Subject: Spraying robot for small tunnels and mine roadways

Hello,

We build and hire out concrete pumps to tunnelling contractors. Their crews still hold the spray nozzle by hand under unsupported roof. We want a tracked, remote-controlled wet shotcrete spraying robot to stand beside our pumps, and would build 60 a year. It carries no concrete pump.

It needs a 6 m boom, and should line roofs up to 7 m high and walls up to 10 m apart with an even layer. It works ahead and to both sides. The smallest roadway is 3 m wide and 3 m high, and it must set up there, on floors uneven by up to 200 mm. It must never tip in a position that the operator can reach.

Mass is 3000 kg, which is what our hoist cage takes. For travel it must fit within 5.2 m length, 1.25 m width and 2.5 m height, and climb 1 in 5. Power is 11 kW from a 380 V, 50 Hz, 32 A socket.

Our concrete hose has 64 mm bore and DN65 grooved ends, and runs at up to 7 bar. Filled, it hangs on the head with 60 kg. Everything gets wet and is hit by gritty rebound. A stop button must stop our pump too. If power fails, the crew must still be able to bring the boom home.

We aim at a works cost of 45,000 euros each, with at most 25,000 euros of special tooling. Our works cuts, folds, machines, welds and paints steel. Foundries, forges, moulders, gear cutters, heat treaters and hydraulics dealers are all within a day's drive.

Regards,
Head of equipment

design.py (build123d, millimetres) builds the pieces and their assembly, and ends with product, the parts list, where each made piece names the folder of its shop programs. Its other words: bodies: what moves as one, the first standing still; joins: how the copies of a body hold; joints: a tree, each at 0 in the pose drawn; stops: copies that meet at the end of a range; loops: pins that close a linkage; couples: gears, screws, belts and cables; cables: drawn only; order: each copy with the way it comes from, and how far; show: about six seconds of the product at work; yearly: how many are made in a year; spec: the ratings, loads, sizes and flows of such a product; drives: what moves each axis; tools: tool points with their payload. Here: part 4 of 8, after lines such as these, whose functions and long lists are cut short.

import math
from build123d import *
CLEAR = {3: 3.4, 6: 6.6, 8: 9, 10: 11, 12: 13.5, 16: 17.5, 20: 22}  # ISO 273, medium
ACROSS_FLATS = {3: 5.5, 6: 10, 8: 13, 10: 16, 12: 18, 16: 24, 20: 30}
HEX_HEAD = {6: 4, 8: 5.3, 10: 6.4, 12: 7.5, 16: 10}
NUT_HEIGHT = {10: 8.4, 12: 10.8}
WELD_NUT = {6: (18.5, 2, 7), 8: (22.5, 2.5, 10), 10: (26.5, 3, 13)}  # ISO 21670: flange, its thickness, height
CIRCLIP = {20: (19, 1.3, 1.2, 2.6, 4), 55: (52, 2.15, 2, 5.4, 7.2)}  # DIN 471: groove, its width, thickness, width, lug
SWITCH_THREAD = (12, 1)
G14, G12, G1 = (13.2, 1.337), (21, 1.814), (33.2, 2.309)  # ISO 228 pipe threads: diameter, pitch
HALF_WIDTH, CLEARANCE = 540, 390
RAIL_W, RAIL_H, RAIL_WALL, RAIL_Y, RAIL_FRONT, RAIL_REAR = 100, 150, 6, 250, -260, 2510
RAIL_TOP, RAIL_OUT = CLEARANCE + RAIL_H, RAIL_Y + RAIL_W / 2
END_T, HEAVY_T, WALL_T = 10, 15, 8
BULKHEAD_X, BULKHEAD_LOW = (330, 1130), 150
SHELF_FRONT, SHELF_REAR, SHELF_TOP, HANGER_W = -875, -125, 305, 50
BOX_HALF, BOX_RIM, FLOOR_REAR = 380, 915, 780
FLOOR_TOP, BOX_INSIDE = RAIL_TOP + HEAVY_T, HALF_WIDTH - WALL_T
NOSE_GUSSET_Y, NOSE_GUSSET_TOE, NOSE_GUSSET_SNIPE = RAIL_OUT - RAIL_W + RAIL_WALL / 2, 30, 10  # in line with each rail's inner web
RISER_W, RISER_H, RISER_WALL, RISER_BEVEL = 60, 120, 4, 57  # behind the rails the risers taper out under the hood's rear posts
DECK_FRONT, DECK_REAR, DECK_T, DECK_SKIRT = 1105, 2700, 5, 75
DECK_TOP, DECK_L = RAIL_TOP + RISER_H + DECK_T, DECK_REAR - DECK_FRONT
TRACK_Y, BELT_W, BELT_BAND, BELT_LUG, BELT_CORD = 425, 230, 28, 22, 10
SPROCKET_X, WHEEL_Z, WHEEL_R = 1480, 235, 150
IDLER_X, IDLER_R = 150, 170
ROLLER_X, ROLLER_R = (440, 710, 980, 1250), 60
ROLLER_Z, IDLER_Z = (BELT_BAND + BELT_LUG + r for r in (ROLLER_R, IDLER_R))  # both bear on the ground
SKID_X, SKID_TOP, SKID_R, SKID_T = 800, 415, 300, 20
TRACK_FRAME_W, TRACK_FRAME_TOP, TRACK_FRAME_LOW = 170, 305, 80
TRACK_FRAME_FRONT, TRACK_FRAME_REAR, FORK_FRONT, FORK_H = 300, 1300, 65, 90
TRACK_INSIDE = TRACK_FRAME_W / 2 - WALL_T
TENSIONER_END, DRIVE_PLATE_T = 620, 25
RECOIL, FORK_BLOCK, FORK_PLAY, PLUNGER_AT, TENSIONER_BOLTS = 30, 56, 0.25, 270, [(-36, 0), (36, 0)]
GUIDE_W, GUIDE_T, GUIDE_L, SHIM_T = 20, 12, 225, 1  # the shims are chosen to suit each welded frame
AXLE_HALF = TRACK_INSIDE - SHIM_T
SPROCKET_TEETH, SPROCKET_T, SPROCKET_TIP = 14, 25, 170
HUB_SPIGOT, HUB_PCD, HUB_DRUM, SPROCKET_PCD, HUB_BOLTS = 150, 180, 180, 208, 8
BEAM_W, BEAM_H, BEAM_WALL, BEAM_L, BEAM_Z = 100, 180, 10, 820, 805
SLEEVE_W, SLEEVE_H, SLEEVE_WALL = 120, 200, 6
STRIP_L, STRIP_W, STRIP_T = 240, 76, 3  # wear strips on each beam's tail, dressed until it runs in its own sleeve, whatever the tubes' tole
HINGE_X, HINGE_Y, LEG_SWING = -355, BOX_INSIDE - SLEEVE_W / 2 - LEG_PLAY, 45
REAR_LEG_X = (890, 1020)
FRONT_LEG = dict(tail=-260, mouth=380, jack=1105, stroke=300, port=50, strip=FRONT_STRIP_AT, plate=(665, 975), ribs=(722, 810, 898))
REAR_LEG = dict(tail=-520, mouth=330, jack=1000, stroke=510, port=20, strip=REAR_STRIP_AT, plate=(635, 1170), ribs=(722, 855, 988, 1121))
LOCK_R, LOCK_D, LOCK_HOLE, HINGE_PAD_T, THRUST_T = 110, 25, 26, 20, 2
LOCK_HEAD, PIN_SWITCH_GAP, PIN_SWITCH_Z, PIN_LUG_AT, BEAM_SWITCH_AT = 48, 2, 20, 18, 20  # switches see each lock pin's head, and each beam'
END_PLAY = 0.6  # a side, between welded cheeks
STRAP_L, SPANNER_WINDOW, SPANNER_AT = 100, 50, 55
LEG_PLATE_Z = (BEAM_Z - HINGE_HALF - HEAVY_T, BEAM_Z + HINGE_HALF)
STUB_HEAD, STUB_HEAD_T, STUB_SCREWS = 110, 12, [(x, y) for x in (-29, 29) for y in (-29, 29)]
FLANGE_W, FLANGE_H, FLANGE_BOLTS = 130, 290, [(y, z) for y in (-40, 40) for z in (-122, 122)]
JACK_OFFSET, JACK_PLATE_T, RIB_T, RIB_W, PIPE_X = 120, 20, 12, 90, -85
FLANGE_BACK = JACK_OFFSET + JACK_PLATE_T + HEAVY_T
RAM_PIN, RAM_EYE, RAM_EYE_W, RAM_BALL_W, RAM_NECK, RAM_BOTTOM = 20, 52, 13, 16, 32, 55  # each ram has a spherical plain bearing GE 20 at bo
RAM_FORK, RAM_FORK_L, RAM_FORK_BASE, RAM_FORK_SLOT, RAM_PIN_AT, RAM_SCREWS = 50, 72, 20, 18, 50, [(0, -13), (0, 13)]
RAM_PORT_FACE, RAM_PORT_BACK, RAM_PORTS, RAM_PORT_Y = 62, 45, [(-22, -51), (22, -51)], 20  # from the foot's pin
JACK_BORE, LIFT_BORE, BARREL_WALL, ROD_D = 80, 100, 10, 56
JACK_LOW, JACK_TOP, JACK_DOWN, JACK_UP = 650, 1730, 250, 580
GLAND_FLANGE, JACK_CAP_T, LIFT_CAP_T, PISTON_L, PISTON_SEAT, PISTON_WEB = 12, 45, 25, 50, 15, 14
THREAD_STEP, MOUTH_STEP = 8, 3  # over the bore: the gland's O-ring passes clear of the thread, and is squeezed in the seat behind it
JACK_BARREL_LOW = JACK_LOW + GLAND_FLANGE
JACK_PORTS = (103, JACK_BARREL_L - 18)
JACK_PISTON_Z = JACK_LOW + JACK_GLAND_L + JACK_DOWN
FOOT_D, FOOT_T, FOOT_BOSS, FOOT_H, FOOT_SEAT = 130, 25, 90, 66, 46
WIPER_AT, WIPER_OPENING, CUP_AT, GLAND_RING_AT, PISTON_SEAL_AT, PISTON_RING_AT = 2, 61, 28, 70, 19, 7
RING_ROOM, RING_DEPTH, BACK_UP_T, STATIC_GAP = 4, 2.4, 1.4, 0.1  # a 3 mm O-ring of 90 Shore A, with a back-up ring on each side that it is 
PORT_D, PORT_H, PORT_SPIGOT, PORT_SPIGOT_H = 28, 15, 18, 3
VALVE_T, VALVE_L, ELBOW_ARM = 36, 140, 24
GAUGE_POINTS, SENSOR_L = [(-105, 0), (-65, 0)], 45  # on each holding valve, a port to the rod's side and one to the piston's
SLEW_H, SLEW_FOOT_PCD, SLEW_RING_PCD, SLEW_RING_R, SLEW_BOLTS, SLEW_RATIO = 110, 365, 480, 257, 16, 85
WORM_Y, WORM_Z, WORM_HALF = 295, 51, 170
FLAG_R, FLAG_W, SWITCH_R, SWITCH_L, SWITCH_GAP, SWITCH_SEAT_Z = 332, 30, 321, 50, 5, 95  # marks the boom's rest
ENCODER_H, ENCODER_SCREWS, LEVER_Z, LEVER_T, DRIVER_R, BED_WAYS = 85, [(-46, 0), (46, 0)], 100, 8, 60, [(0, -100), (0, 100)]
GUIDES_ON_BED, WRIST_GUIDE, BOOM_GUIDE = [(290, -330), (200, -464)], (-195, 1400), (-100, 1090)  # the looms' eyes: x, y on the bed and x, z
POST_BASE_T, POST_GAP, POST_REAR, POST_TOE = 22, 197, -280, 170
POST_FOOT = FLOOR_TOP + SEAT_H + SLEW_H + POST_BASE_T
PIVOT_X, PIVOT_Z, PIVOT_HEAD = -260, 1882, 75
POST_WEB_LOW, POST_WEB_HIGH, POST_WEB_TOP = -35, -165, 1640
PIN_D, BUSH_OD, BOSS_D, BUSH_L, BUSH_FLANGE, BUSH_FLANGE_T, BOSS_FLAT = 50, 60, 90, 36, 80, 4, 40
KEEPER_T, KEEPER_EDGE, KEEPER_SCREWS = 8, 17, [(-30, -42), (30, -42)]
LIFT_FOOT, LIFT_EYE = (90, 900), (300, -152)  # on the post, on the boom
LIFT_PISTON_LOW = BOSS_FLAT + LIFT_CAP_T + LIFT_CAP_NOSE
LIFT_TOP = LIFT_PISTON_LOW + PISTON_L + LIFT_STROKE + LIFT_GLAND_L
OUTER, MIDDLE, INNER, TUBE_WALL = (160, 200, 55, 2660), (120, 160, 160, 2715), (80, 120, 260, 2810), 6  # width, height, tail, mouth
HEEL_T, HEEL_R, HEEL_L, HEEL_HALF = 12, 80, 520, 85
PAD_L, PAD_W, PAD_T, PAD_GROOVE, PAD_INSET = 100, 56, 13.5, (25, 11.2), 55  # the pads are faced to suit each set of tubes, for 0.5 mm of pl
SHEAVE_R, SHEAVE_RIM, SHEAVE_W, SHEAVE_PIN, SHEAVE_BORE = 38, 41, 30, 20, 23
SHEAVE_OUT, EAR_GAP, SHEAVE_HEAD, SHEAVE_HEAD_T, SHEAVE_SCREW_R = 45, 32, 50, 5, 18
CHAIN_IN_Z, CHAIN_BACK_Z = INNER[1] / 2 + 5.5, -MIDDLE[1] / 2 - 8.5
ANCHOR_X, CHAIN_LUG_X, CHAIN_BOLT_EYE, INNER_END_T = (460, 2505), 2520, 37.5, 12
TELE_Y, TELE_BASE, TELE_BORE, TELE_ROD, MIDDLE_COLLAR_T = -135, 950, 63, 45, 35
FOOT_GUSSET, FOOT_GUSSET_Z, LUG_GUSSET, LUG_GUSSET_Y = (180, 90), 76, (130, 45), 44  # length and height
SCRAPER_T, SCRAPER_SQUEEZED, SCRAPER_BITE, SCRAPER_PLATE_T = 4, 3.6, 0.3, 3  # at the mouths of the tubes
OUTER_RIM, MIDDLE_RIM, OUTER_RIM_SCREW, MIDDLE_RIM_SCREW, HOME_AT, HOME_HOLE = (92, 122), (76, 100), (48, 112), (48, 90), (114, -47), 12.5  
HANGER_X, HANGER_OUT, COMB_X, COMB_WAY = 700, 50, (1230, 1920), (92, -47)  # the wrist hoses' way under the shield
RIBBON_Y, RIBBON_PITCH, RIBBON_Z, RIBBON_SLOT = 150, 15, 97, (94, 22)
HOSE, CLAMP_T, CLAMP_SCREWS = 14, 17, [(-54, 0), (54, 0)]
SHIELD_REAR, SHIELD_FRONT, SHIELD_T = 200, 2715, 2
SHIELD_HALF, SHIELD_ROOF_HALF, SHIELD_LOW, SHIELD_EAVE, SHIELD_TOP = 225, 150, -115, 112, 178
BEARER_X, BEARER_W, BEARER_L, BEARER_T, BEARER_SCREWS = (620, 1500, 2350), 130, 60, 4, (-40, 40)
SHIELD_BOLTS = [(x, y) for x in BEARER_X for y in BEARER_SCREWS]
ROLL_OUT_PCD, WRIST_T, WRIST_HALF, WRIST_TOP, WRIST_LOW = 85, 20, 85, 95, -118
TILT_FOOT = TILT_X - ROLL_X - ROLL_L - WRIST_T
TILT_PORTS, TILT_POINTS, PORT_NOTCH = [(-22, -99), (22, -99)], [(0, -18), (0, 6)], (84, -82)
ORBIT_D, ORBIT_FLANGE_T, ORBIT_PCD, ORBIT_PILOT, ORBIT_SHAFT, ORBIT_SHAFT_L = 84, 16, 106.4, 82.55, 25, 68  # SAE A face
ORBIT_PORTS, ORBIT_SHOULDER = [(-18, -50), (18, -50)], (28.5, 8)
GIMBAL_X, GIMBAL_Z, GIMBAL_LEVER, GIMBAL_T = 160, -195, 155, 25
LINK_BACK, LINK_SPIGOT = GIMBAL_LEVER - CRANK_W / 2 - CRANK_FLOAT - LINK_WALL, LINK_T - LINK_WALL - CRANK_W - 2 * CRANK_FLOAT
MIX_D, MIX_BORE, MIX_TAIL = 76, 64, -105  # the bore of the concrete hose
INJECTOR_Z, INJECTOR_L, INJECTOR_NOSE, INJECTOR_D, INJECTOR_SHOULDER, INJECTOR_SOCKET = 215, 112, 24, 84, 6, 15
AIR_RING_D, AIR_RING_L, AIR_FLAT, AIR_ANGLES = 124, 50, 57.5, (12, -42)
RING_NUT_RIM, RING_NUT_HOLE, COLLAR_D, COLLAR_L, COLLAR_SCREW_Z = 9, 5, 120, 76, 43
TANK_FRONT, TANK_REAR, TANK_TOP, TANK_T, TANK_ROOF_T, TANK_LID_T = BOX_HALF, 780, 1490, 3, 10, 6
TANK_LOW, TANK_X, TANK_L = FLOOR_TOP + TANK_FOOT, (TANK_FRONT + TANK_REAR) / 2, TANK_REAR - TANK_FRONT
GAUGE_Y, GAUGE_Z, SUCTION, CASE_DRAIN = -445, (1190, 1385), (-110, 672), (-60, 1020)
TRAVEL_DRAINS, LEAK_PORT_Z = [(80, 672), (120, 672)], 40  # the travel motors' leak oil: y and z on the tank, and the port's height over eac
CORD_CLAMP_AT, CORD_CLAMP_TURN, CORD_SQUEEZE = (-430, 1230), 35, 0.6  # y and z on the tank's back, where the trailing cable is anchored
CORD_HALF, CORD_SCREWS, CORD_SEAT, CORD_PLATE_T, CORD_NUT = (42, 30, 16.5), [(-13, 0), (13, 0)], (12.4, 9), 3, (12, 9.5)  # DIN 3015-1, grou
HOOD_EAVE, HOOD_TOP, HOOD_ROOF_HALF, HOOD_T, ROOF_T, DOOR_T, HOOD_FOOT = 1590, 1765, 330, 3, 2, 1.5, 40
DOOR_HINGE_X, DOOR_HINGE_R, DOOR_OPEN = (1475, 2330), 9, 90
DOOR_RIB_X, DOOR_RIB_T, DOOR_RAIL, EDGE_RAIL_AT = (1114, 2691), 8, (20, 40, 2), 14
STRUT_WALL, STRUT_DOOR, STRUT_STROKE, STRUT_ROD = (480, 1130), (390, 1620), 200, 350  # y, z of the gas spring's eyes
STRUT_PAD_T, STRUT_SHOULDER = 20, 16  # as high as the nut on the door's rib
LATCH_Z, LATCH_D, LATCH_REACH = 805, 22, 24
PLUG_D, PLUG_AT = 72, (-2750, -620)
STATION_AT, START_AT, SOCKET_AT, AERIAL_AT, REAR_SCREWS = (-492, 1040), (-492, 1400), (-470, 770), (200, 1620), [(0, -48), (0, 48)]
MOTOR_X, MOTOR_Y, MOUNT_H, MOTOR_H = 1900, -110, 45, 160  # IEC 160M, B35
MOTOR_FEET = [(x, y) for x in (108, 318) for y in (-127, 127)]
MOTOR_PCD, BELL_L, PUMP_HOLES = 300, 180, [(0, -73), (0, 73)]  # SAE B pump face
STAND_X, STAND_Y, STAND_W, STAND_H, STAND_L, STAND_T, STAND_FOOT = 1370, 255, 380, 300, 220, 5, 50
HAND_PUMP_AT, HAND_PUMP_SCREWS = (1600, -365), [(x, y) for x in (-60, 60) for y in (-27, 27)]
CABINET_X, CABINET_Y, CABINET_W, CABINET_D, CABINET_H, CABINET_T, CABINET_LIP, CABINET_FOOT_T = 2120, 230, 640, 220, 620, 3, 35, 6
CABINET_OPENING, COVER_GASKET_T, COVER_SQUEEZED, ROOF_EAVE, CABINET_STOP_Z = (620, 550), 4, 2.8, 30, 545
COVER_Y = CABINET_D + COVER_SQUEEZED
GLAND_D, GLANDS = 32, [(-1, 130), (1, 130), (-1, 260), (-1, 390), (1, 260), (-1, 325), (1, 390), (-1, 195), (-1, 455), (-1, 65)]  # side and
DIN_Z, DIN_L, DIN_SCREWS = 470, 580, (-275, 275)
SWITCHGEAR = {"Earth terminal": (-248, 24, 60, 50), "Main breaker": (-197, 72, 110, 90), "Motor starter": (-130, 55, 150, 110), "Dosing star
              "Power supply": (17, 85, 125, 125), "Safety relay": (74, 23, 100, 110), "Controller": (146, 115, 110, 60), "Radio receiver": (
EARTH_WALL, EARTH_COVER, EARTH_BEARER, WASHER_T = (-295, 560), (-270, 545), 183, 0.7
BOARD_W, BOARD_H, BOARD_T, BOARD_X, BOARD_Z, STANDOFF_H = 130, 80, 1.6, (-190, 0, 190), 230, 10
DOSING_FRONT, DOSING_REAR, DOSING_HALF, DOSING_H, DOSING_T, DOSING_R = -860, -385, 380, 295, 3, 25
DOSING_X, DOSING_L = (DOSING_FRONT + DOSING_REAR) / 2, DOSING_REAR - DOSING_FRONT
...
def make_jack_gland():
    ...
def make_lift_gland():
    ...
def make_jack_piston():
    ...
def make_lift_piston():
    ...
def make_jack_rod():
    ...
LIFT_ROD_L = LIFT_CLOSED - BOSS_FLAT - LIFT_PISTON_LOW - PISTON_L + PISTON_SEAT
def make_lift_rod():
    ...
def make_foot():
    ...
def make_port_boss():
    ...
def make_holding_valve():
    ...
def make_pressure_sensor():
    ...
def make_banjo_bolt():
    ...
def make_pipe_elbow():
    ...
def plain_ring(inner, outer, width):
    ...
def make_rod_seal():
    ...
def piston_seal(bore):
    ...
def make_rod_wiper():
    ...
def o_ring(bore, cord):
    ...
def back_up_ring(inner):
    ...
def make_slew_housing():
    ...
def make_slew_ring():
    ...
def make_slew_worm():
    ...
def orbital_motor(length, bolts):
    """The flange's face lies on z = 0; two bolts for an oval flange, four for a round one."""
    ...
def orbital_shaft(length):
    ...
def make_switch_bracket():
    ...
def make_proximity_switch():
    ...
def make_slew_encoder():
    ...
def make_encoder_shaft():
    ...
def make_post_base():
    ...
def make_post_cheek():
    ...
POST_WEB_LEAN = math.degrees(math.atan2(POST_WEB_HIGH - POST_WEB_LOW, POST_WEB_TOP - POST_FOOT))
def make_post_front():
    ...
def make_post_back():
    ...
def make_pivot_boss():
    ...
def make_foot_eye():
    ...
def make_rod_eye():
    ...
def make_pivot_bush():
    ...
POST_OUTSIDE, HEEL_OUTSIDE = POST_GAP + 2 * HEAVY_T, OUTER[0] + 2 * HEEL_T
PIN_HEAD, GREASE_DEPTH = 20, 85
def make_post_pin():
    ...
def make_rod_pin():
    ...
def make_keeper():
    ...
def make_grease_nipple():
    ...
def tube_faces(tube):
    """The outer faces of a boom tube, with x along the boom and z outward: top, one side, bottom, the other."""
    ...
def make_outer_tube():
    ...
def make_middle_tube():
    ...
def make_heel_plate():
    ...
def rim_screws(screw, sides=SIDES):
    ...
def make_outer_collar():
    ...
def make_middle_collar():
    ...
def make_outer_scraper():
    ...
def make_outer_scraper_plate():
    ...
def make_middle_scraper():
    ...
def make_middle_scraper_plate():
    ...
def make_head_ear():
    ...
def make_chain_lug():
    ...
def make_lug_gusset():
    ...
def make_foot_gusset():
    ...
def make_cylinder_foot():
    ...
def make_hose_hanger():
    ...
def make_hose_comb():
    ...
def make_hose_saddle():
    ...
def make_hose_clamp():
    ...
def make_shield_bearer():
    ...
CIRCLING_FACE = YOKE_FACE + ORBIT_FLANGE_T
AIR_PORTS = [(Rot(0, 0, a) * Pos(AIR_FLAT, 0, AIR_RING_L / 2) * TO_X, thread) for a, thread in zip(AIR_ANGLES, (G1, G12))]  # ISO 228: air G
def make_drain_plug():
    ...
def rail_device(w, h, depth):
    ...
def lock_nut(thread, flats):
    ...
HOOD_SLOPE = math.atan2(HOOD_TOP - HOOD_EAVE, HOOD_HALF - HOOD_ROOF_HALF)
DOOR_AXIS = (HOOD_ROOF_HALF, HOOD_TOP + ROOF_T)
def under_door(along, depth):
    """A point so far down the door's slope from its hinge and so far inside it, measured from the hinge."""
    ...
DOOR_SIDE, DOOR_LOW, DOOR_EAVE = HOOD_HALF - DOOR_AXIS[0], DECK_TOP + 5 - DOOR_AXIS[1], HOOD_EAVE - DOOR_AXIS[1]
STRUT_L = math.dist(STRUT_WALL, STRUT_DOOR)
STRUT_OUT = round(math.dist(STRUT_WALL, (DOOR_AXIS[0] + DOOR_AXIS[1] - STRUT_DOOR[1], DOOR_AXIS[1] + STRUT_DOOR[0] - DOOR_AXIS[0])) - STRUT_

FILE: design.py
def make_strut_tube():
    piston = STRUT_L - STRUT_ROD
    with BuildPart() as tube:
        disc(Plane.YZ, 20, -5, 5)
        disc(Plane.XY, 9, 6, 25)
        disc(Plane.XY, 22, 25, STRUT_L - 90)
        disc(Plane.XY, 18, piston + STRUT_OUT - STRUT_STROKE, piston + 20 + STRUT_OUT, Mode.SUBTRACT)
        disc(Plane.XY, 10.1, piston, STRUT_L, Mode.SUBTRACT)
        drill(Plane.YZ, [(0, 0)], 10.1)
    return tube.part


def make_strut_rod():
    with BuildPart() as rod:
        disc(Plane.YZ, 20, -5.1, 5.1)
        disc(Plane.XY, 10, -STRUT_ROD, -6)
        disc(Plane.XY, 17.9, -STRUT_ROD, 20 - STRUT_ROD)
        drill(Plane.YZ, [(0, 0)], 10.1)
    return rod.part


def make_strut_pad():
    with BuildPart() as pad:
        with BuildSketch(Plane.YZ):
            RectangleRounded(36, 36, 8)
        extrude(amount=STRUT_PAD_T)
        drill(Plane.YZ, [(0, 0)], 8)
    return pad.part


def make_latch_body():
    with BuildPart() as body:
        with BuildSketch():
            RectangleRounded(76, 76, 14)
        extrude(amount=4)
        disc(Plane.XY, LATCH_D, -LATCH_REACH + 4, 0)
        drill(Plane.XY, [(0, 0)], 12.1)
    return body.part


def make_latch_handle():
    with BuildPart() as handle:
        disc(Plane.XY, 12, -LATCH_REACH - 4, 5)
        disc(Plane.XY, 26, 4, 14)
        with BuildSketch(Plane.XY.offset(8)):
            SlotOverall(70, 14, rotation=30)
        extrude(amount=8)
    return handle.part


def make_latch_cam():
    with BuildPart() as cam:
        with BuildSketch(Plane.XY.offset(-LATCH_REACH - 4)):
            with Locations((0, -22)):
                SlotOverall(68, 24, rotation=90)
        extrude(amount=4)
        disc(Plane.XY, 20, -LATCH_REACH, 4 - LATCH_REACH)
        drill(Plane.XY, [(0, 0)], 12)
    return cam.part


def make_door_striker():
    with BuildPart() as striker:
        with BuildSketch(Plane.XZ):
            add(outline(both_sides([(50, 0), (25, LATCH_Z - 32 - DECK_TOP, 6)])))
        extrude(amount=WALL_T)
    return striker.part


def make_stop_station():
    with BuildPart() as station:
        block(span(58), span(36), (0, 4))
        with BuildSketch():
            RectangleRounded(76, 72, 6)
        extrude(amount=55)
        disc(Plane.XY, 30, 55, 66)
        drill(Plane.XY, circle_of(96, 2), CLEAR[6], 5)
    return station.part


def make_stop_button():
    with BuildPart() as button:
        revolve(turned([(0, 66), (18, 66), (18, 75), (40, 75), (40, 86), (26, 94), (0, 94)]), Axis.Z)
    return button.part


def make_start_station():
    with BuildPart() as station:
        block(span(58), span(30), (0, 4))
        with BuildSketch():
            RectangleRounded(70, 60, 6)
        extrude(amount=45)
        disc(Plane.XY, 30, 45, 56)
        drill(Plane.XY, circle_of(96, 2), CLEAR[6], 5)
    return station.part


def make_pump_socket():
    with BuildPart() as socket_:  # for the control lead of the concrete pump
        block(span(58), span(42), (0, 4))
        revolve(turned([(0, 4), (70, 4), (70, 60), (78, 62), (78, 84), (60, 92), (0, 92)]), Axis.Z)
        drill(Plane.XY, circle_of(96, 2), CLEAR[6], 5)
    return socket_.part


def make_aerial():
    with BuildPart() as aerial:
        revolve(turned([(0, -12), (12, -12), (12, 0), (50, 0), (50, 10), (40, 18), (0, 18)]), Axis.Z)
    return aerial.part


def make_mains_plug():
    with BuildPart() as plug:  # IEC 60309, 32 A, 3P+E
        revolve(turned([(0, 0), (34, 0), (40, 30), (PLUG_D, 60), (PLUG_D, 125), (57, 125), (57, 170), (51, 170), (51, 130), (0, 130)]), Axis.Z)
        with Locations((0, 0, 130)), PolarLocations(14, 4):
            Cylinder(3, 35, align=BASE)
    return plug.part


# ---------------------------------------------------------------- Water dosing box
def make_dosing_tray():
    half, top = DOSING_HALF - DOSING_T, DOSING_H - DOSING_T
    with BuildPart() as tray:
        with BuildSketch(Plane.XZ):
            add(strip([(-DOSING_L / 2, top), (-DOSING_L / 2, 0), (DOSING_L / 2, 0), (DOSING_L / 2, top)], DOSING_T, 4))
        extrude(amount=half, both=True)
        with BuildSketch(Plane.YZ):
            add(outline(both_sides([(half, 0), (half, top, DOSING_R + 1)])))
        extrude(amount=DOSING_L, both=True, mode=Mode.INTERSECT)
        drill(Plane.XY, DOSING_BOLTS, CLEAR[10])
        drill(Plane.XY, DOSING_PUMP_BOLTS, CLEAR[8])
        drill(Plane.YZ.offset(DOSING_L / 2), [(0, CLEARANCE + RAIL_H / 2 - SHELF_TOP)], GLAND_D + 0.5, 10)
        drill(Plane.YZ.offset(DOSING_L / 2), [WATER_INLET], G12[0] + 0.5, 10)
        drill(Plane.YZ.offset(-DOSING_L / 2), [(METER_Y, z) for z in METER_Z], CLEAR[6], 10)
        with BuildSketch(Plane.YZ.offset(-DOSING_L / 2)):
            with Locations((METER_Y, sum(METER_Z) / 2)):
                SlotOverall(62, 22, rotation=90)  # the flow meter is read here
        extrude(amount=DOSING_T, mode=Mode.SUBTRACT)
    return tray.part


def make_dosing_tie():
    with BuildPart() as tie:
        Box(DOSING_L - 2 * DOSING_T, TIE, TIE)
        drill(Plane.XZ, [(x, 0) for x in TIE_SCREWS], 8)
    return tie.part

def make_dosing_cover():
    with BuildPart() as cover:
        with BuildSketch(Plane.YZ):
            add(strip(both_sides([(DOSING_HALF, 0), (DOSING_HALF, DOSING_H)]), DOSING_T, DOSING_R))
        extrude(amount=DOSING_L / 2, both=True)
        drill(Plane.XZ, [(x, TIE_Z) for x in TIE_SCREWS], CLEAR[8])
        drill(Plane.XY, [WATER_AT], G12[0] + 0.5)
    return cover.part


def make_dosing_pump():
    with BuildPart() as pump:
        block(span(95), span(115), (0, 8))
        block(span(40), span(80), (8, 40))
        disc(Plane.XZ.shift_origin((0, 0, 95)), 130, -150, 80)
        block(span(65), (-170, -80), (30, 165))
        drill(Plane.XY, DOSING_PUMP_BOLTS, CLEAR[8], 9)
    return pump.part


def make_flow_meter():
    half = (METER_Z[1] - METER_Z[0]) / 2
    with BuildPart() as meter:
        block(span(half + 20), span(20), (0, 45))
        drill(Plane.XY, [(-half, 0), (half, 0)], 6, 14)
    return meter.part


def make_water_valve():
    with BuildPart() as valve:
        disc(Plane.XY, G12[0], -14, 0)
        disc(Plane.XY, 34, 0, 30)
        disc(Plane.XZ.shift_origin((0, 0, 32)), 40, -70, 220)
        with Locations(Pos(0, 40, 70) * Rot(40, 0, 0)):
            Box(18, 120, 8)  # lever
    return valve.part


# ---------------------------------------------------------------- Standard fasteners: the bearing face is z = 0, the shank points to -z
def hex_bolt(d, length):
    with BuildPart() as bolt:
        with BuildSketch():
            RegularPolygon(ACROSS_FLATS[d] / 2, 6, major_radius=False)
        extrude(amount=HEX_HEAD[d])
        disc(Plane.XY, d, -length, 0)
    return bolt.part


def cap_screw(d, length):
    with BuildPart() as screw:
        disc(Plane.XY, ACROSS_FLATS[d], 0, d)
        disc(Plane.XY, d, -length, 0)
        with BuildSketch(Plane.XY.offset(d)):
            RegularPolygon(0.41 * d, 6, major_radius=False)
        extrude(amount=-0.55 * d, mode=Mode.SUBTRACT)
    return screw.part


def sunk_screw(d, length):
    with BuildPart() as screw:
        revolve(turned([(0, 0), (2.24 * d, 0), (d, -0.62 * d), (d, -length), (0, -length)]), Axis.Z)
        with BuildSketch():
            RegularPolygon(0.31 * d, 6, major_radius=False)
        extrude(amount=-0.4 * d, mode=Mode.SUBTRACT)
    return screw.part


def set_screw(d, length):
    with BuildPart() as screw:
        disc(Plane.XY, d, -length, 0)
        with BuildSketch():
            RegularPolygon(d / 4, 6, major_radius=False)
        extrude(amount=-0.6 * d, mode=Mode.SUBTRACT)
    return screw.part


def weld_nut(d):
    flange, t, height = WELD_NUT[d]
    with BuildPart() as nut:
        with BuildSketch():
            RegularPolygon(ACROSS_FLATS[d] / 2, 6, major_radius=False)
        extrude(amount=height)
        disc(Plane.XY, flange, 0, t)
        drill(Plane.XY, [(0, 0)], d)
    return nut.part


def hex_nut(d, height=None):
    with BuildPart() as nut:
        with BuildSketch():
            RegularPolygon(ACROSS_FLATS[d] / 2, 6, major_radius=False)
        extrude(amount=height or NUT_HEIGHT[d])
        drill(Plane.XY, [(0, 0)], d)
    return nut.part


def circlip(shaft):
    floor, _, t, width, lug = CIRCLIP[shaft]
    with BuildPart() as ring:
        with BuildSketch():
            with Locations((0, 0.2 * width)):
                Circle(floor / 2 + 0.8 * width)
            Rectangle(3 * lug, floor / 2 + lug, align=(Align.CENTER, Align.MAX))  # the lugs
            Circle(floor / 2 + lug, mode=Mode.INTERSECT)
            Circle(floor / 2, mode=Mode.SUBTRACT)
            Rectangle(0.9 * lug, floor, align=(Align.CENTER, Align.MAX), mode=Mode.SUBTRACT)
        extrude(amount=t)
        drill(Plane.XY, [(s * lug, -math.sqrt((floor + lug) ** 2 / 4 - lug**2)) for s in SIDES], 2)  # for the pliers
    return ring.part


# ---------------------------------------------------------------- Places
def copies(piece, places):
    return [place * piece for place in places]


def on(frame, points, flip=False):
    """Places at points of a frame's xy plane; flipped, they look along its -z."""
    return [frame * Pos(*p) * (DOWN if flip else Location()) for p in points]


def up(frames, z):
    return [frame * Pos(0, 0, z) for frame in frames]


TRACKS = [Pos(0, s * TRACK_Y, 0) for s in SIDES]
TRACK_FRAMES, IDLERS = ([track * Pos(IDLER_X, 0, z) for track in TRACKS] for z in (WHEEL_Z, IDLER_Z))
ROLLERS = [track * Pos(x, 0, ROLLER_Z) for track in TRACKS for x in ROLLER_X]
AXLES = [roller * OUTWARD[s] for s in SIDES for roller in ROLLERS]
FORK_GUIDES = [idler * Pos(TRACK_FRAME_FRONT - IDLER_X - GUIDE_L / 2, s * (TRACK_INSIDE - GUIDE_W / 2), end * (FORK_BLOCK / 2 + FORK_PLAY + GUIDE_T / 2)) for idler in IDLERS for s in SIDES for end in SIDES]
FRONT_LEGS = [leg for leg, _ in LEGS[:2]]
TAILS = [leg * Pos(size["tail"], 0, 0) for leg, size in LEGS]
FLANGES = [leg * Pos(size["jack"] - FLANGE_BACK, 0, 0) for leg, size in LEGS]
STRIP_TAILS = [flange * Pos(size["strip"] - BEAM_L, 0, 0) for flange, (_, size) in zip(FLANGES, LEGS)]
STRIPS = [tail * Rot(90 * k, 0, 0) * Pos(STRIP_L / 2, 0, (BEAM_W if k % 2 else BEAM_H) / 2) for tail in STRIP_TAILS for k in range(4)]
LOCK_PINS = [leg * Pos(-LOCK_R, 0, LEG_PLATE_Z[1] + HEAVY_T - BEAM_Z) for leg in FRONT_LEGS]
HINGE_PADS = [leg * Pos(0, 0, end * (SLEEVE_H + HINGE_PAD_T) / 2) * (DOWN if s < 0 else Location()) * Pos(0, 0, -HINGE_PAD_T / 2) for leg, s in zip(FRONT_LEGS, SIDES) for end in (1, -1)]
LEG_BUSHES = [leg * flip * Pos(0, 0, SLEEVE_H / 2 + HINGE_PAD_T) for leg in FRONT_LEGS for flip in (Location(), DOWN)]
PIN_SWITCHES = [Pos(pin.position) * Pos(0, -s * (LOCK_HEAD / 2 + PIN_SWITCH_GAP), PIN_SWITCH_Z) * OUTWARD[s] for pin, s in zip(LOCK_PINS, SIDES)]
SWITCH_LUGS = [Pos(switch.position) * Pos(0, -s * (PIN_LUG_AT + WALL_T / 2), -PIN_SWITCH_Z) for switch, s in zip(PIN_SWITCHES, SIDES)]
SLEEVE_TOPS = [tail * Pos(beam_switch_x(size), 0, SLEEVE_H / 2) for tail, (_, size) in zip(TAILS, LEGS)]
BEAM_SWITCHES = [top * Pos(0, 0, 1 - SLEEVE_WALL) * DOWN for top in SLEEVE_TOPS]
PIN_LOCKS = [Pos(HINGE_X + PIN_LOCK_AT[0], s * PIN_LOCK_AT[1], LEG_PLATE_Z[1] + HEAVY_T) * Rot(0, 0, s * (180 + LEG_SWING / 2)) for s in SIDES]
STUBS = [place for s in SIDES for place in (Pos(HINGE_X, s * HINGE_Y, LEG_PLATE_Z[1] + HEAVY_T), Pos(HINGE_X, s * HINGE_Y, LEG_PLATE_Z[0]) * DOWN)]
GLAND_AT = [*up(JACKS, JACK_LOW), LIFT * Pos(0, 0, LIFT_TOP) * DOWN]
PISTON_AT = [*up(JACKS, JACK_PISTON_Z), LIFT * Pos(0, 0, LIFT_PISTON_LOW + PISTON_L + LIFT_OUT) * DOWN]
LIFT_BARREL = LIFT * Pos(0, 0, BOSS_FLAT + LIFT_CAP_T)
ROD_EYE = LIFT * Pos(0, 0, LIFT_LINE.length)
TANK_ROOF = Pos(TANK_X, 0, TANK_TOP)
CORD_PLATE = Pos(TANK_REAR, *CORD_CLAMP_AT) * TO_X * Rot(0, 0, CORD_CLAMP_TURN)
CORD_CLAMP = CORD_PLATE * Pos(0, 0, CORD_PLATE_T + CORD_HALF[2])
PORTS = [jack * Pos(-JACK_BORE / 2 - BARREL_WALL, 0, JACK_BARREL_LOW + z) * FROM_X for jack in JACKS for z in JACK_PORTS[::-1]]
PORTS += [LIFT_BARREL * Pos(LIFT_BORE / 2 + BARREL_WALL, 0, z) * TO_X for z in LIFT_PORTS]
GAUGE_PORTS, DRAIN = [Pos(TANK_FRONT, GAUGE_Y, z) * FROM_X for z in GAUGE_Z], TANK * DOWN
VALVES, ELBOWS = up(PORTS[::2], PORT_H), up(PORTS[1::2], PORT_H)
SENSORS = [p for valve in up(VALVES, VALVE_T) for p in on(valve, GAUGE_POINTS)]
EYES = [(BOOM, POST_GAP), (LIFT, POST_GAP), (ROD_EYE, OUTER[0])]
PINS = [POST * Pos(x, -POST_OUTSIDE / 2, z) * XZ for x, z in ((PIVOT_X, PIVOT_Z), LIFT_FOOT)] + [BOOM * Pos(LIFT_EYE[0], -HEEL_OUTSIDE / 2, LIFT_EYE[1]) * XZ * Rot(0, 0, 180)]
MOUTHS = [BOOM * face.location * Pos(tube[3] - PAD_INSET, 0, 0) for tube in (OUTER, MIDDLE) for face in tube_faces(tube)]
TUBE_TAILS = [BOOM * face.location * Pos(tube[2] + PAD_INSET, 0, 0) for tube in (MIDDLE, INNER) for face in tube_faces(tube)]
SHEAVES = [BOOM * Pos(MIDDLE[3] + SHEAVE_OUT, 0, CHAIN_IN_Z + SHEAVE_R), BOOM * Pos(MIDDLE[2] - SHEAVE_OUT, 0, CHAIN_BACK_Z + SHEAVE_R)]
SHEAVE_PINS = [sheave * Pos(0, EAR_GAP / 2 + WALL_T, 0) * TO_Y * Rot(0, 0, 180 * k) for k, sheave in enumerate(SHEAVES)]
CHAIN_BOLTS = [BOOM * Pos(CHAIN_LUG_X + HEAVY_T, 0, CHAIN_IN_Z + 2 * SHEAVE_R) * TO_X, BOOM * Pos(INNER[2] - INNER_END_T, 0, CHAIN_BACK_Z + 2 * SHEAVE_R) * FROM_X]
CLAMPS = [BOOM * Pos(x, RIBBON_Y, RIBBON_Z) * YZ * DOWN for x in COMB_X]
SADDLE = BOOM * Pos(COMB_X[1] + WALL_T, RIBBON_Y, RIBBON_Z - RIBBON_SLOT[1] / 2)
HANGERS = [BOOM * Pos(HANGER_X, OUTER[0] / 2 + HANGER_OUT, 0), *(POST * Pos(x, POST_OUTSIDE / 2 + HANGER_OUT, z) * turn for (x, z), turn in ((WRIST_GUIDE, FROM_X), (BOOM_GUIDE, Location()))),
           *(BED * Pos(x, y, HANGER_OUT) * FROM_Y for x, y in GUIDES_ON_BED)]
RIMS = [BOOM * Pos(tube[3], 0, 0) for tube in (OUTER, MIDDLE)]
HALVES = (Rot(0, 0, 180), Location())
SCRAPERS, SCRAPER_PLATES = ([[rim * Pos(x, 0, 0) * half for half in HALVES] for rim in RIMS] for x in (SCRAPER_T / 2, SCRAPER_SQUEEZED + SCRAPER_PLATE_T / 2))
HOME, HOME_SEAT = (BOOM * Pos(x, *HOME_AT) * TO_X for x in (MIDDLE[3] - MIDDLE_COLLAR_T - SWITCH_GAP, OUTER[3]))
TELE, TELE_END = (BOOM * Pos(x, TELE_Y, 0) for x in (TELE_BASE, MIDDLE[3] - MIDDLE_COLLAR_T))
RAM_FORKS = [fork for foot, end in zip([*TAILS, TELE], [*FLANGES, TELE_END]) for fork in (foot, end * Rot(0, 180, 0))]
RAM_PINS = [fork * Pos(RAM_PIN_AT, RAM_FORK / 2, 0) * FROM_Y for fork in RAM_FORKS]
RAMS = [fork * Pos(RAM_PIN_AT, 0, 0) for fork in RAM_FORKS[::2]]
ADAPTORS = [*(p for ram, (_, size) in zip(RAMS, LEGS) for p in on(ram * Pos(0, 0, -RAM_PORT_FACE), ram_ports(size), True)), *on(RAMS[4] * Pos(-RAM_PORT_BACK, 0, 0) * YZ, RAM_PORTS, True)]
NOSE = BOOM * Pos(INNER[3], 0, 0) * TO_X
WRIST = TILT * Pos(-TILT_FOOT - WRIST_T, 0, 0)
TILT_ELBOWS = [TILT * Pos(-TILT_FOOT, y, z) * FROM_X * Rot(0, 0, 180) for y, z in TILT_PORTS]
SWITCH_SEAT, SWITCH = BED * Pos(SWITCH_R, 0, SWITCH_SEAT_Z), SLEW * Pos(SWITCH_R, 0, SLEW_H - SWITCH_GAP)
SLEW_MOTOR, CIRCLING_MOTOR = WORM * Pos(0, 0, -WORM_HALF), JET * Pos(0, 0, CIRCLING_FACE)
LINK = NOZZLE * Pos(-GIMBAL_X, 0, LINK_BACK)
INJECTOR = NOZZLE * Pos(0, 0, INJECTOR_Z)
AIR_RING = INJECTOR * Pos(0, 0, INJECTOR_SHOULDER)
COLLAR = AIR_RING * Pos(0, 0, AIR_RING_L)
AIR_IN, WATER_ON = (AIR_RING * port for port, _ in AIR_PORTS)
COLLAR_SIDES = [COLLAR * Pos(0, 0, COLLAR_SCREW_Z) * OUTWARD[s] for s in SIDES]
INLET = NOZZLE * Pos(0, 0, MIX_TAIL)
ACROSS = {-1: FROM_X, 1: TO_X}
HEAD_PORTS = [CIRCLING_MOTOR * Pos(x, 14 - ORBIT_D / 2, z) * FROM_Y for x, z in ORBIT_PORTS]
BELL = POWER * FROM_X
PUMP = BELL * Pos(0, 0, BELL_L)
STANDS = [Pos(STAND_X, s * STAND_Y, DECK_TOP) for s in SIDES]
HAND_PUMP, TRANSMITTER = Pos(*HAND_PUMP_AT, DECK_TOP), CABINET * Pos(0, CABINET_D / 2, CABINET_H + CABINET_T)
BACK_WALL = CABINET * Pos(0, CABINET_T, 0)
DIN = BACK_WALL * Pos(0, 0, DIN_Z) * TO_Y
BOARDS = [BACK_WALL * Pos(x, 0, BOARD_Z) * TO_Y * Rot(0, 0, 180) for x in BOARD_X]
ENTRIES = [CABINET * Pos(s * CABINET_W / 2, CABINET_D / 2, z) * ACROSS[s] for s, z in GLANDS]
EARTHS = [BACK_WALL * Pos(EARTH_WALL[0], 0, EARTH_WALL[1]) * TO_Y, CABINET * Pos(EARTH_COVER[0], COVER_Y, EARTH_COVER[1]) * FROM_Y,
          Pos(MOTOR_X + MOTOR_FEET[0][0], MOTOR_Y + EARTH_BEARER, DECK_TOP + HEAVY_T) * Rot(0, 0, 180)]
HOOD_X = (DECK_FRONT + DECK_REAR) / 2
DOORS = [Pos(HOOD_X, s * DOOR_AXIS[0], DOOR_AXIS[1]) * Rot(0, 0, 90 - 90 * s) for s in SIDES]
HINGES = [door * Pos(x - HOOD_X, 0, 0) for door in DOORS for x in DOOR_HINGE_X]
LATCHES = [door * Pos(0, DOOR_SIDE + DOOR_T, LATCH_Z - DOOR_AXIS[1]) * TO_Y * Rot(0, 0, 180) for door in DOORS]
STRUT_X, HOOD_CORNERS = DECK_L / 2 - HOOD_T - STRUT_PAD_T, [(s, end) for s in SIDES for end in SIDES]
STRUTS = [Pos(HOOD_X + end * (STRUT_X - STRUT_SHOULDER / 2), s * STRUT_WALL[0], STRUT_WALL[1]) * Rot(s * math.degrees(math.asin((STRUT_WALL[0] - STRUT_DOOR[0]) / STRUT_L)), 0, 0) for s, end in HOOD_CORNERS]
STATION, START, PUMP_SOCKET, AERIAL = (Pos(DECK_REAR, *at) * TO_X for at in (STATION_AT, START_AT, SOCKET_AT, AERIAL_AT))
LEVER_STOP = CABINET * Pos(-CABINET_W / 2, CABINET_D / 2, CABINET_STOP_Z) * FROM_X * Rot(0, 0, 90)
DOOR_RAILS = (Pos(0, DOOR_SIDE - DOOR_RAIL[0] / 2, DOOR_LOW + 240), Pos(0, *under_door(EDGE_RAIL_AT + DOOR_RAIL[1] / 2, DOOR_RAIL[0] / 2)) * Rot(90 - math.degrees(HOOD_SLOPE), 0, 0))
PLUG = Pos(*PLUG_AT, PLUG_D / 2) * Rot(0, 0, -40) * FROM_X
METER = DOSING * Pos(DOSING_T - DOSING_L / 2, METER_Y, sum(METER_Z) / 2) * TO_X
DOSING_ENTRY = Pos(DOSING_REAR, 0, CLEARANCE + RAIL_H / 2) * TO_X
WATER, WATER_IN = DOSING * Pos(*WATER_AT, DOSING_H), DOSING * Pos(DOSING_L / 2, *WATER_INLET) * TO_X


def device(name):
    return DIN * Pos(SWITCHGEAR[name][0], 0, 0) * rail_device(*SWITCHGEAR[name][1:])


if __name__ == "__main__":
    assembly = Compound(children=[
        *copies(make_rail(), [Pos(RAIL_FRONT, s * RAIL_Y, CLEARANCE + RAIL_H / 2) for s in SIDES]),  # Rail
        *copies(make_bulkhead(), [Pos(x, 0, 0) for x in BULKHEAD_X]),  # Bulkhead
        Pos(RAIL_FRONT - END_T, 0, SHELF_TOP) * make_nose_plate(),  # Nose plate-1
        *copies(make_nose_gusset(), [Pos(RAIL_FRONT - END_T, s * NOSE_GUSSET_Y, RAIL_TOP) for s in SIDES]),  # Nose gusset
        Pos(RAIL_REAR, 0, CLEARANCE + RAIL_H / 2) * make_tail_plate(),  # Tail plate-1
        DOSING * Pos(0, 0, -HEAVY_T) * make_shelf(),  # Shelf-1
        *copies(make_shelf_hanger(), [Pos(SHELF_REAR - 35, s * (RAIL_Y + 30), SHELF_TOP) for s in SIDES]),  # Shelf hanger
        Pos(0, 0, RAIL_TOP) * make_slew_bed(),  # Slew bed-1
        BED * make_slew_seat(),  # Slew seat-1
        *copies(make_side_plate(), [Pos(0, s * (BOX_INSIDE + WALL_T / 2), 0) for s in SIDES]),  # Side plate
        Pos(-BOX_HALF, 0, FLOOR_TOP) * make_lower_front_wall(),  # Lower front wall-1
        Pos(-BOX_HALF, 0, LEG_PLATE_Z[0] + HEAVY_T) * make_upper_front_wall(),  # Upper front wall-1
        *copies(make_leg_plate(), [Pos(HINGE_X, 0, z) for z in LEG_PLATE_Z]),  # Leg plate
        *copies(make_sleeve_cradle(), [Pos(sum(REAR_LEG_X) / 2, s * RAIL_Y, FLOOR_TOP) for s in SIDES]),  # Sleeve cradle
        *copies(make_deck_riser(), [Pos(DECK_FRONT, s * RAIL_Y, RAIL_TOP + RISER_H / 2) for s in SIDES]),  # Deck riser
        Pos(DECK_FRONT, 0, DECK_TOP) * make_deck(),  # Deck-1
        *copies(weld_nut(8), on(Pos(0, 0, DECK_TOP - DECK_T), DECK_NUTS, True)),  # Deck nut
        *copies(make_motor_bearer(), [Pos(MOTOR_X + x, MOTOR_Y, DECK_TOP) for x, _ in MOTOR_FEET[::2]]),  # Motor bearer
        *copies(make_door_striker(), [door * Pos(0, DOOR_SIDE + DOOR_T + WALL_T - LATCH_REACH + 0.8, DECK_TOP - DOOR_AXIS[1]) for door in DOORS]),  # Door striker

        *copies(make_track_frame(), TRACK_FRAMES),  # Track frame
        *copies(make_track_cheek(), [frame * Pos(0, s * (TRACK_INSIDE + WALL_T / 2), 0) for frame in TRACK_FRAMES for s in SIDES]),  # Track cheek
        *copies(make_fork_guide(), FORK_GUIDES),  # Fork guide
        *copies(make_tensioner_stop(), [track * Pos(TENSIONER_END, 0, WHEEL_Z) for track in TRACKS]),  # Tensioner stop
        *copies(make_tensioner_stop(), [track * Pos(TRACK_FRAME_REAR - END_T, 0, WHEEL_Z) for track in TRACKS]),  # Track frame end
        *copies(make_belt_skid(), [track * Pos(SKID_X, 0, TRACK_FRAME_TOP) for track in TRACKS]),  # Belt skid
        *copies(make_drive_plate(), [Pos(SPROCKET_X, s * (TRACK_Y - (TRACK_FRAME_W + DRIVE_PLATE_T) / 2), WHEEL_Z) for s in SIDES]),  # Drive plate
        *copies(make_travel_motor(), HUBS),  # Travel motor
        *copies(make_travel_hub(), HUBS),  # Travel hub
        *copies(hex_bolt(12, 40), [p for hub in up(HUBS, -TRACK_FRAME_W / 2 - DRIVE_PLATE_T) for p in on(hub, circle_of(HUB_PCD, HUB_BOLTS), True)]),  # Travel motor bolt
        *copies(make_sprocket(), up(HUBS, -SPROCKET_T / 2)),  # Sprocket
        *copies(cap_screw(12, 40), [p for hub in up(HUBS, SPROCKET_T / 2) for p in on(hub, circle_of(SPROCKET_PCD, HUB_BOLTS))]),  # Sprocket screw
        *copies(make_idler_fork(), [idler * XZ for idler in IDLERS]),  # Idler fork
        *copies(make_track_tensioner(), [idler * XZ for idler in IDLERS]),  # Track tensioner
        *copies(hex_bolt(12, 25), [p for track in TRACKS for p in on(track * Pos(TENSIONER_END + END_T, 0, IDLER_Z) * YZ, TENSIONER_BOLTS)]),  # Tensioner bolt
        *copies(make_idler(), [idler * XZ for idler in IDLERS]),  # Idler
        *copies(make_roller_axle(), [roller * XZ for roller in ROLLERS]),  # Roller axle
        *copies(make_roller(), [roller * XZ for roller in ROLLERS]),  # Roller
        *copies(plain_ring(17, 45, SHIM_T), up(AXLES, AXLE_HALF)),  # Axle shim
        *copies(hex_bolt(16, 30), up(AXLES, TRACK_FRAME_W / 2)),  # Axle bolt
        *copies(make_belt(), TRACKS),  # Track belt

        *copies(make_front_sleeve(), TAILS[:2]),  # Front sleeve
        *copies(make_rear_sleeve(), TAILS[2:]),  # Rear sleeve
        *copies(make_sleeve_end(), [tail * Pos(-END_T, 0, 0) for tail in TAILS]),  # Sleeve end
        *copies(make_mouth_strap(), [tail * Pos(STRIP_L + 5 - STRAP_L / 2, 0, SLEEVE_H / 2) for tail in STRIP_TAILS]),  # Mouth strap
        *copies(make_mouth_strap(), [tail * Pos(10, 0, -SLEEVE_H / 2) * DOWN for tail in STRIP_TAILS]),  # Tail strap
        *copies(make_hinge_pad(), HINGE_PADS),  # Hinge pad
        *copies(make_leg_bush(), LEG_BUSHES),  # Leg bush
        *copies(plain_ring(PIN_D, 62, SHIM_T), up(LEG_BUSHES, THRUST_T)),  # Hinge shim
        *copies(make_stub_pin(), STUBS),  # Stub pin
        *copies(hex_bolt(12, 25), [p for stub in up(STUBS, STUB_HEAD_T) for p in on(stub, STUB_SCREWS)]),  # Stub pin bolt
        *copies(make_lock_pin(), LOCK_PINS),  # Lock pin
        *copies(make_pin_lock(), PIN_LOCKS),  # Pin lock
        *copies(make_pin_lock_arm(), PIN_LOCKS),  # Pin lock arm
        *copies(make_switch_lug(), SWITCH_LUGS),  # Switch lug
        *copies(make_proximity_switch(), PIN_SWITCHES),  # Lock pin switch
        *copies(make_proximity_switch(), BEAM_SWITCHES),  # Beam switch
        *copies(lock_nut(SWITCH_THREAD[0], 17), [*SLEEVE_TOPS, *(switch * DOWN for switch in up(PIN_SWITCHES, -PIN_LUG_AT - WALL_T))]),  # Switch nut
        *copies(leg_ram_barrel(FRONT_LEG), RAMS[:2]),  # Front ram barrel
        *copies(leg_ram_rod(FRONT_LEG), [ram * Pos(FRONT_LEG["stroke"], 0, 0) for ram in RAMS[:2]]),  # Front ram rod
        *copies(leg_ram_barrel(REAR_LEG), RAMS[2:4]),  # Rear ram barrel
        *copies(leg_ram_rod(REAR_LEG), [ram * Pos(REAR_LEG["stroke"], 0, 0) for ram in RAMS[2:4]]),  # Rear ram rod
        *copies(make_ram_fork(), RAM_FORKS),  # Ram fork
        *copies(make_ram_pin(), RAM_PINS),  # Ram pin
        *copies(circlip(RAM_PIN), up(RAM_PINS, RAM_PIN_GRIP + 0.05)),  # Ram pin circlip

        *copies(hex_bolt(12, 30), [p for tail in TAILS for p in on(tail * Pos(-END_T, 0, 0) * YZ, RAM_SCREWS, True)]),  # Ram foot bolt
        *copies(make_port_adaptor(), ADAPTORS),  # Port adaptor
        *copies(make_leg_beam(), [flange * Pos(-BEAM_L, 0, 0) for flange in FLANGES[:2]]),  # Front beam
        *copies(make_leg_beam(), [flange * Pos(-BEAM_L, 0, 0) for flange in FLANGES[2:]]),  # Rear beam
        *copies(make_beam_strip(), STRIPS),  # Beam strip
        *copies(make_beam_flange(), FLANGES),  # Beam flange
        *copies(cap_screw(12, 35), [p for flange in FLANGES for p in on(flange * Pos(HEAVY_T, 0, 0) * YZ, RAM_SCREWS)]),  # Rod end screw
        *copies(hex_bolt(16, 35), [p for flange in FLANGES for p in on(flange * YZ, FLANGE_BOLTS, True)]),  # Jack bolt
        *copies(make_front_jack_plate(), [flange * Pos(HEAVY_T, 0, 0) for flange in FLANGES[:2]]),  # Front jack plate
        *copies(make_rear_jack_plate(), [flange * Pos(HEAVY_T, 0, 0) for flange in FLANGES[2:]]),  # Rear jack plate
        *copies(make_jack_rib(), [jack * Pos(0, 0, z - RIB_T / 2) for jack, (_, size) in zip(JACKS, LEGS) for z in size["ribs"]]),  # Jack rib
        *copies(make_jack_barrel(), up(JACKS, JACK_BARREL_LOW)),  # Jack barrel
        *copies(make_jack_cap(), up(JACKS, JACK_TOP - JACK_CAP_T)),  # Jack cap
        *copies(make_jack_gland(), GLAND_AT[:4]),  # Jack gland
        *copies(o_ring(JACK_BORE + MOUTH_STEP - 5, 3), up(GLAND_AT[:4], GLAND_RING_AT)),  # Jack gland O-ring
        *copies(back_up_ring(JACK_BORE + MOUTH_STEP - 2 * RING_DEPTH), up(GLAND_AT[:4], GLAND_RING_AT - RING_ROOM / 2 - BACK_UP_T)),  # Jack gland back-up ring
        *copies(make_jack_piston(), PISTON_AT[:4]),  # Jack piston
        *copies(piston_seal(JACK_BORE), up(PISTON_AT[:4], PISTON_SEAL_AT + 0.1)),  # Jack piston seal
        *copies(make_jack_rod(), up(JACKS, FOOT_SEAT)),  # Jack rod
        *copies(make_foot(), JACKS),  # Foot
        *copies(cap_screw(20, 45), [jack * Pos(0, 0, FOOT_SEAT - PISTON_WEB) * DOWN for jack in JACKS]),  # Foot screw, thread lock
        *copies(make_rod_wiper(), up(GLAND_AT, WIPER_AT)),  # Rod wiper
        *copies(make_rod_seal(), up(GLAND_AT, CUP_AT + 0.5)),  # Rod seal
        *copies(o_ring(ROD_D - 1, 3), up(PISTON_AT, PISTON_RING_AT)),  # Piston O-ring
        *copies(back_up_ring(ROD_D), [piston * flip * Pos(0, 0, RING_ROOM / 2) for piston in up(PISTON_AT, PISTON_RING_AT) for flip in (Location(), DOWN)]),  # Piston back-up ring
        *copies(cap_screw(20, 45), up(PISTON_AT, PISTON_SEAT + PISTON_WEB)),  # Piston screw, thread lock
        *copies(make_port_boss(), [*PORTS, *GAUGE_PORTS, DRAIN, *(Pos(TANK_REAR, *port) * TO_X for port in (CASE_DRAIN, *TRAVEL_DRAINS))]),  # Port boss
        *copies(make_holding_valve(), VALVES),  # Holding valve
        *copies(make_pressure_sensor(), SENSORS[:8]),  # Jack pressure sensor
        *copies(make_drain_plug(), SENSORS[8:]),  # Gauge plug
        *copies(make_pipe_elbow(), ELBOWS),  # Pipe elbow
        *copies(make_banjo_bolt(), up(VALVES + up(GAUGE_PORTS, PORT_H), VALVE_T)),  # Banjo bolt

        SLEW * make_slew_housing(),  # Slew housing-1
        SLEW * POST * make_slew_ring(),  # Slew ring-1
        WORM * make_slew_worm(),  # Slew worm-1
        SLEW_MOTOR * orbital_motor(150, 2),  # Slew motor-1
        SLEW_MOTOR * orbital_shaft(150),  # Slew motor shaft-1
        *copies(cap_screw(12, 35), on(SLEW_MOTOR * Pos(0, 0, -ORBIT_FLANGE_T), circle_of(ORBIT_PCD, 2, 90), True)),  # Slew motor screw
        *copies(hex_bolt(16, 50), on(Pos(0, 0, RAIL_TOP), circle_of(SLEW_FOOT_PCD, SLEW_BOLTS), True)),  # Slew bed bolt
        BED * Pos(SWITCH_R, 0, 0) * make_switch_bracket(),  # Switch bracket-1
        SWITCH * make_proximity_switch(),  # Slew switch-1
        BED * make_slew_encoder(),  # Slew encoder-1
        BED * POST * make_encoder_shaft(),  # Slew encoder shaft-1
        *copies(cap_screw(8, 20), on(BED * Pos(0, 0, 8), ENCODER_SCREWS)),  # Encoder screw
        POST * Pos(0, DRIVER_R, POST_FOOT) * hex_bolt(8, 40),  # Encoder driver screw, thread lock-1
        POST * Pos(0, 0, POST_FOOT - POST_BASE_T) * make_post_base(),  # Post base-1
        *copies(cap_screw(16, 50), on(POST * Pos(0, 0, POST_FOOT), circle_of(SLEW_RING_PCD, SLEW_BOLTS, 180 / SLEW_BOLTS))),  # Post screw
        *copies(make_post_cheek(), [POST * Pos(0, s * (POST_GAP + HEAVY_T) / 2, POST_FOOT) for s in SIDES]),  # Post cheek
        POST * Pos(POST_WEB_LOW, 0, POST_FOOT) * Rot(0, POST_WEB_LEAN, 0) * make_post_front(),  # Post front-1
        POST * Pos(POST_REAR + 10, 0, POST_FOOT) * make_post_back(),  # Post back-1
        LIFT * XZ * Rot(0, 0, 90) * make_foot_eye(),  # Foot eye-1
        LIFT_BARREL * DOWN * make_lift_cap(),  # Lift cap-1
        LIFT_BARREL * Rot(0, 0, 180) * make_lift_barrel(),  # Lift barrel-1
        GLAND_AT[4] * make_lift_gland(),  # Lift gland-1
        GLAND_AT[4] * Pos(0, 0, GLAND_RING_AT) * o_ring(LIFT_BORE + MOUTH_STEP - 5, 3),  # Lift gland O-ring-1
        GLAND_AT[4] * Pos(0, 0, GLAND_RING_AT - RING_ROOM / 2 - BACK_UP_T) * back_up_ring(LIFT_BORE + MOUTH_STEP - 2 * RING_DEPTH),  # Lift gland back-up ring-1
        PISTON_AT[4] * make_lift_piston(),  # Lift piston-1
        PISTON_AT[4] * Pos(0, 0, PISTON_SEAL_AT + 0.1) * piston_seal(LIFT_BORE),  # Lift piston seal-1
        ROD_EYE * Pos(0, 0, -BOSS_FLAT - LIFT_ROD_L) * make_lift_rod(),  # Lift rod-1
        ROD_EYE * XZ * Rot(0, 0, -90) * make_rod_eye(),  # Rod eye-1
        *copies(make_pivot_bush(), [at * OUTWARD[s] * Pos(0, 0, gap / 2 - BUSH_FLANGE_T - END_PLAY) for at, gap in EYES for s in SIDES]),  # Pivot bush
        *copies(make_post_pin(), PINS[:2]),  # Post pin
        PINS[2] * make_rod_pin(),  # Rod pin-1
        *copies(make_keeper(), PINS),  # Keeper
        *copies(hex_bolt(10, 20), [p for pin in up(PINS, KEEPER_T) for p in on(pin, KEEPER_SCREWS)]),  # Keeper bolt, thread lock
        *copies(make_grease_nipple(), [*up(PINS, PIN_HEAD), *up(STUBS, STUB_HEAD_T)]),  # Grease nipple

        BOOM * make_outer_tube(),  # Outer tube-1
        *copies(make_heel_plate(), [BOOM * Pos(0, s * (OUTER[0] + HEEL_T) / 2, 0) for s in SIDES]),  # Heel plate
        BOOM * XZ * make_pivot_boss(),  # Pivot boss-1
        TELE * Pos(-SKID_T, 0, 0) * make_cylinder_foot(),  # Cylinder foot-1
        *copies(make_foot_gusset(), [BOOM * Pos(TELE_BASE - SKID_T, -OUTER[0] / 2, s * FOOT_GUSSET_Z) * DOWN for s in SIDES]),  # Foot gusset
        *copies(make_hose_hanger(), HANGERS),  # Hose hanger
        *copies(make_hose_comb(), [BOOM * Pos(x, 0, 0) for x in COMB_X]),  # Hose comb
        SADDLE * make_hose_saddle(),  # Hose saddle-1
        *copies(make_hose_clamp(), CLAMPS),  # Hose clamp
        *copies(cap_screw(6, 25), [p for clamp in up(CLAMPS, CLAMP_T) for p in on(clamp, CLAMP_SCREWS)]),  # Hose clamp screw
        *copies(make_shield_bearer(), [BOOM * Pos(x, 0, OUTER[1] / 2) for x in BEARER_X]),  # Shield bearer
        *copies(weld_nut(8), on(BOOM * Pos(0, 0, SHIELD_TOP - SHIELD_T - BEARER_T), SHIELD_BOLTS, True)),  # Bearer nut
        BOOM * Pos(CHAIN_LUG_X, 0, OUTER[1] / 2) * make_chain_lug(),  # Chain lug-1
        *copies(make_lug_gusset(), [BOOM * Pos(CHAIN_LUG_X, s * LUG_GUSSET_Y, OUTER[1] / 2) * XZ for s in SIDES]),  # Lug gusset
        RIMS[0] * Pos(-HEAVY_T, 0, 0) * make_outer_collar(),  # Outer collar-1
        HOME * make_proximity_switch(),  # Home switch-1
        *copies(make_outer_scraper(), SCRAPERS[0]),  # Outer scraper
        *copies(make_outer_scraper_plate(), SCRAPER_PLATES[0]),  # Outer scraper plate
        *copies(make_middle_scraper(), SCRAPERS[1]),  # Middle scraper
        *copies(make_middle_scraper_plate(), SCRAPER_PLATES[1]),  # Middle scraper plate
        *copies(hex_bolt(6, 20), [p for rim, screw in zip(RIMS, (OUTER_RIM_SCREW, MIDDLE_RIM_SCREW)) for p in on(rim * Pos(SCRAPER_SQUEEZED + SCRAPER_PLATE_T, 0, 0) * YZ, rim_screws(screw))]),  # Scraper bolt
        BOOM * make_middle_tube(),  # Middle tube-1
        RIMS[1] * Pos(-MIDDLE_COLLAR_T, 0, 0) * make_middle_collar(),  # Middle collar-1
        *copies(make_head_ear(), [SHEAVES[0] * Pos(0, s * (EAR_GAP + WALL_T) / 2, 0) for s in SIDES]),  # Head ear
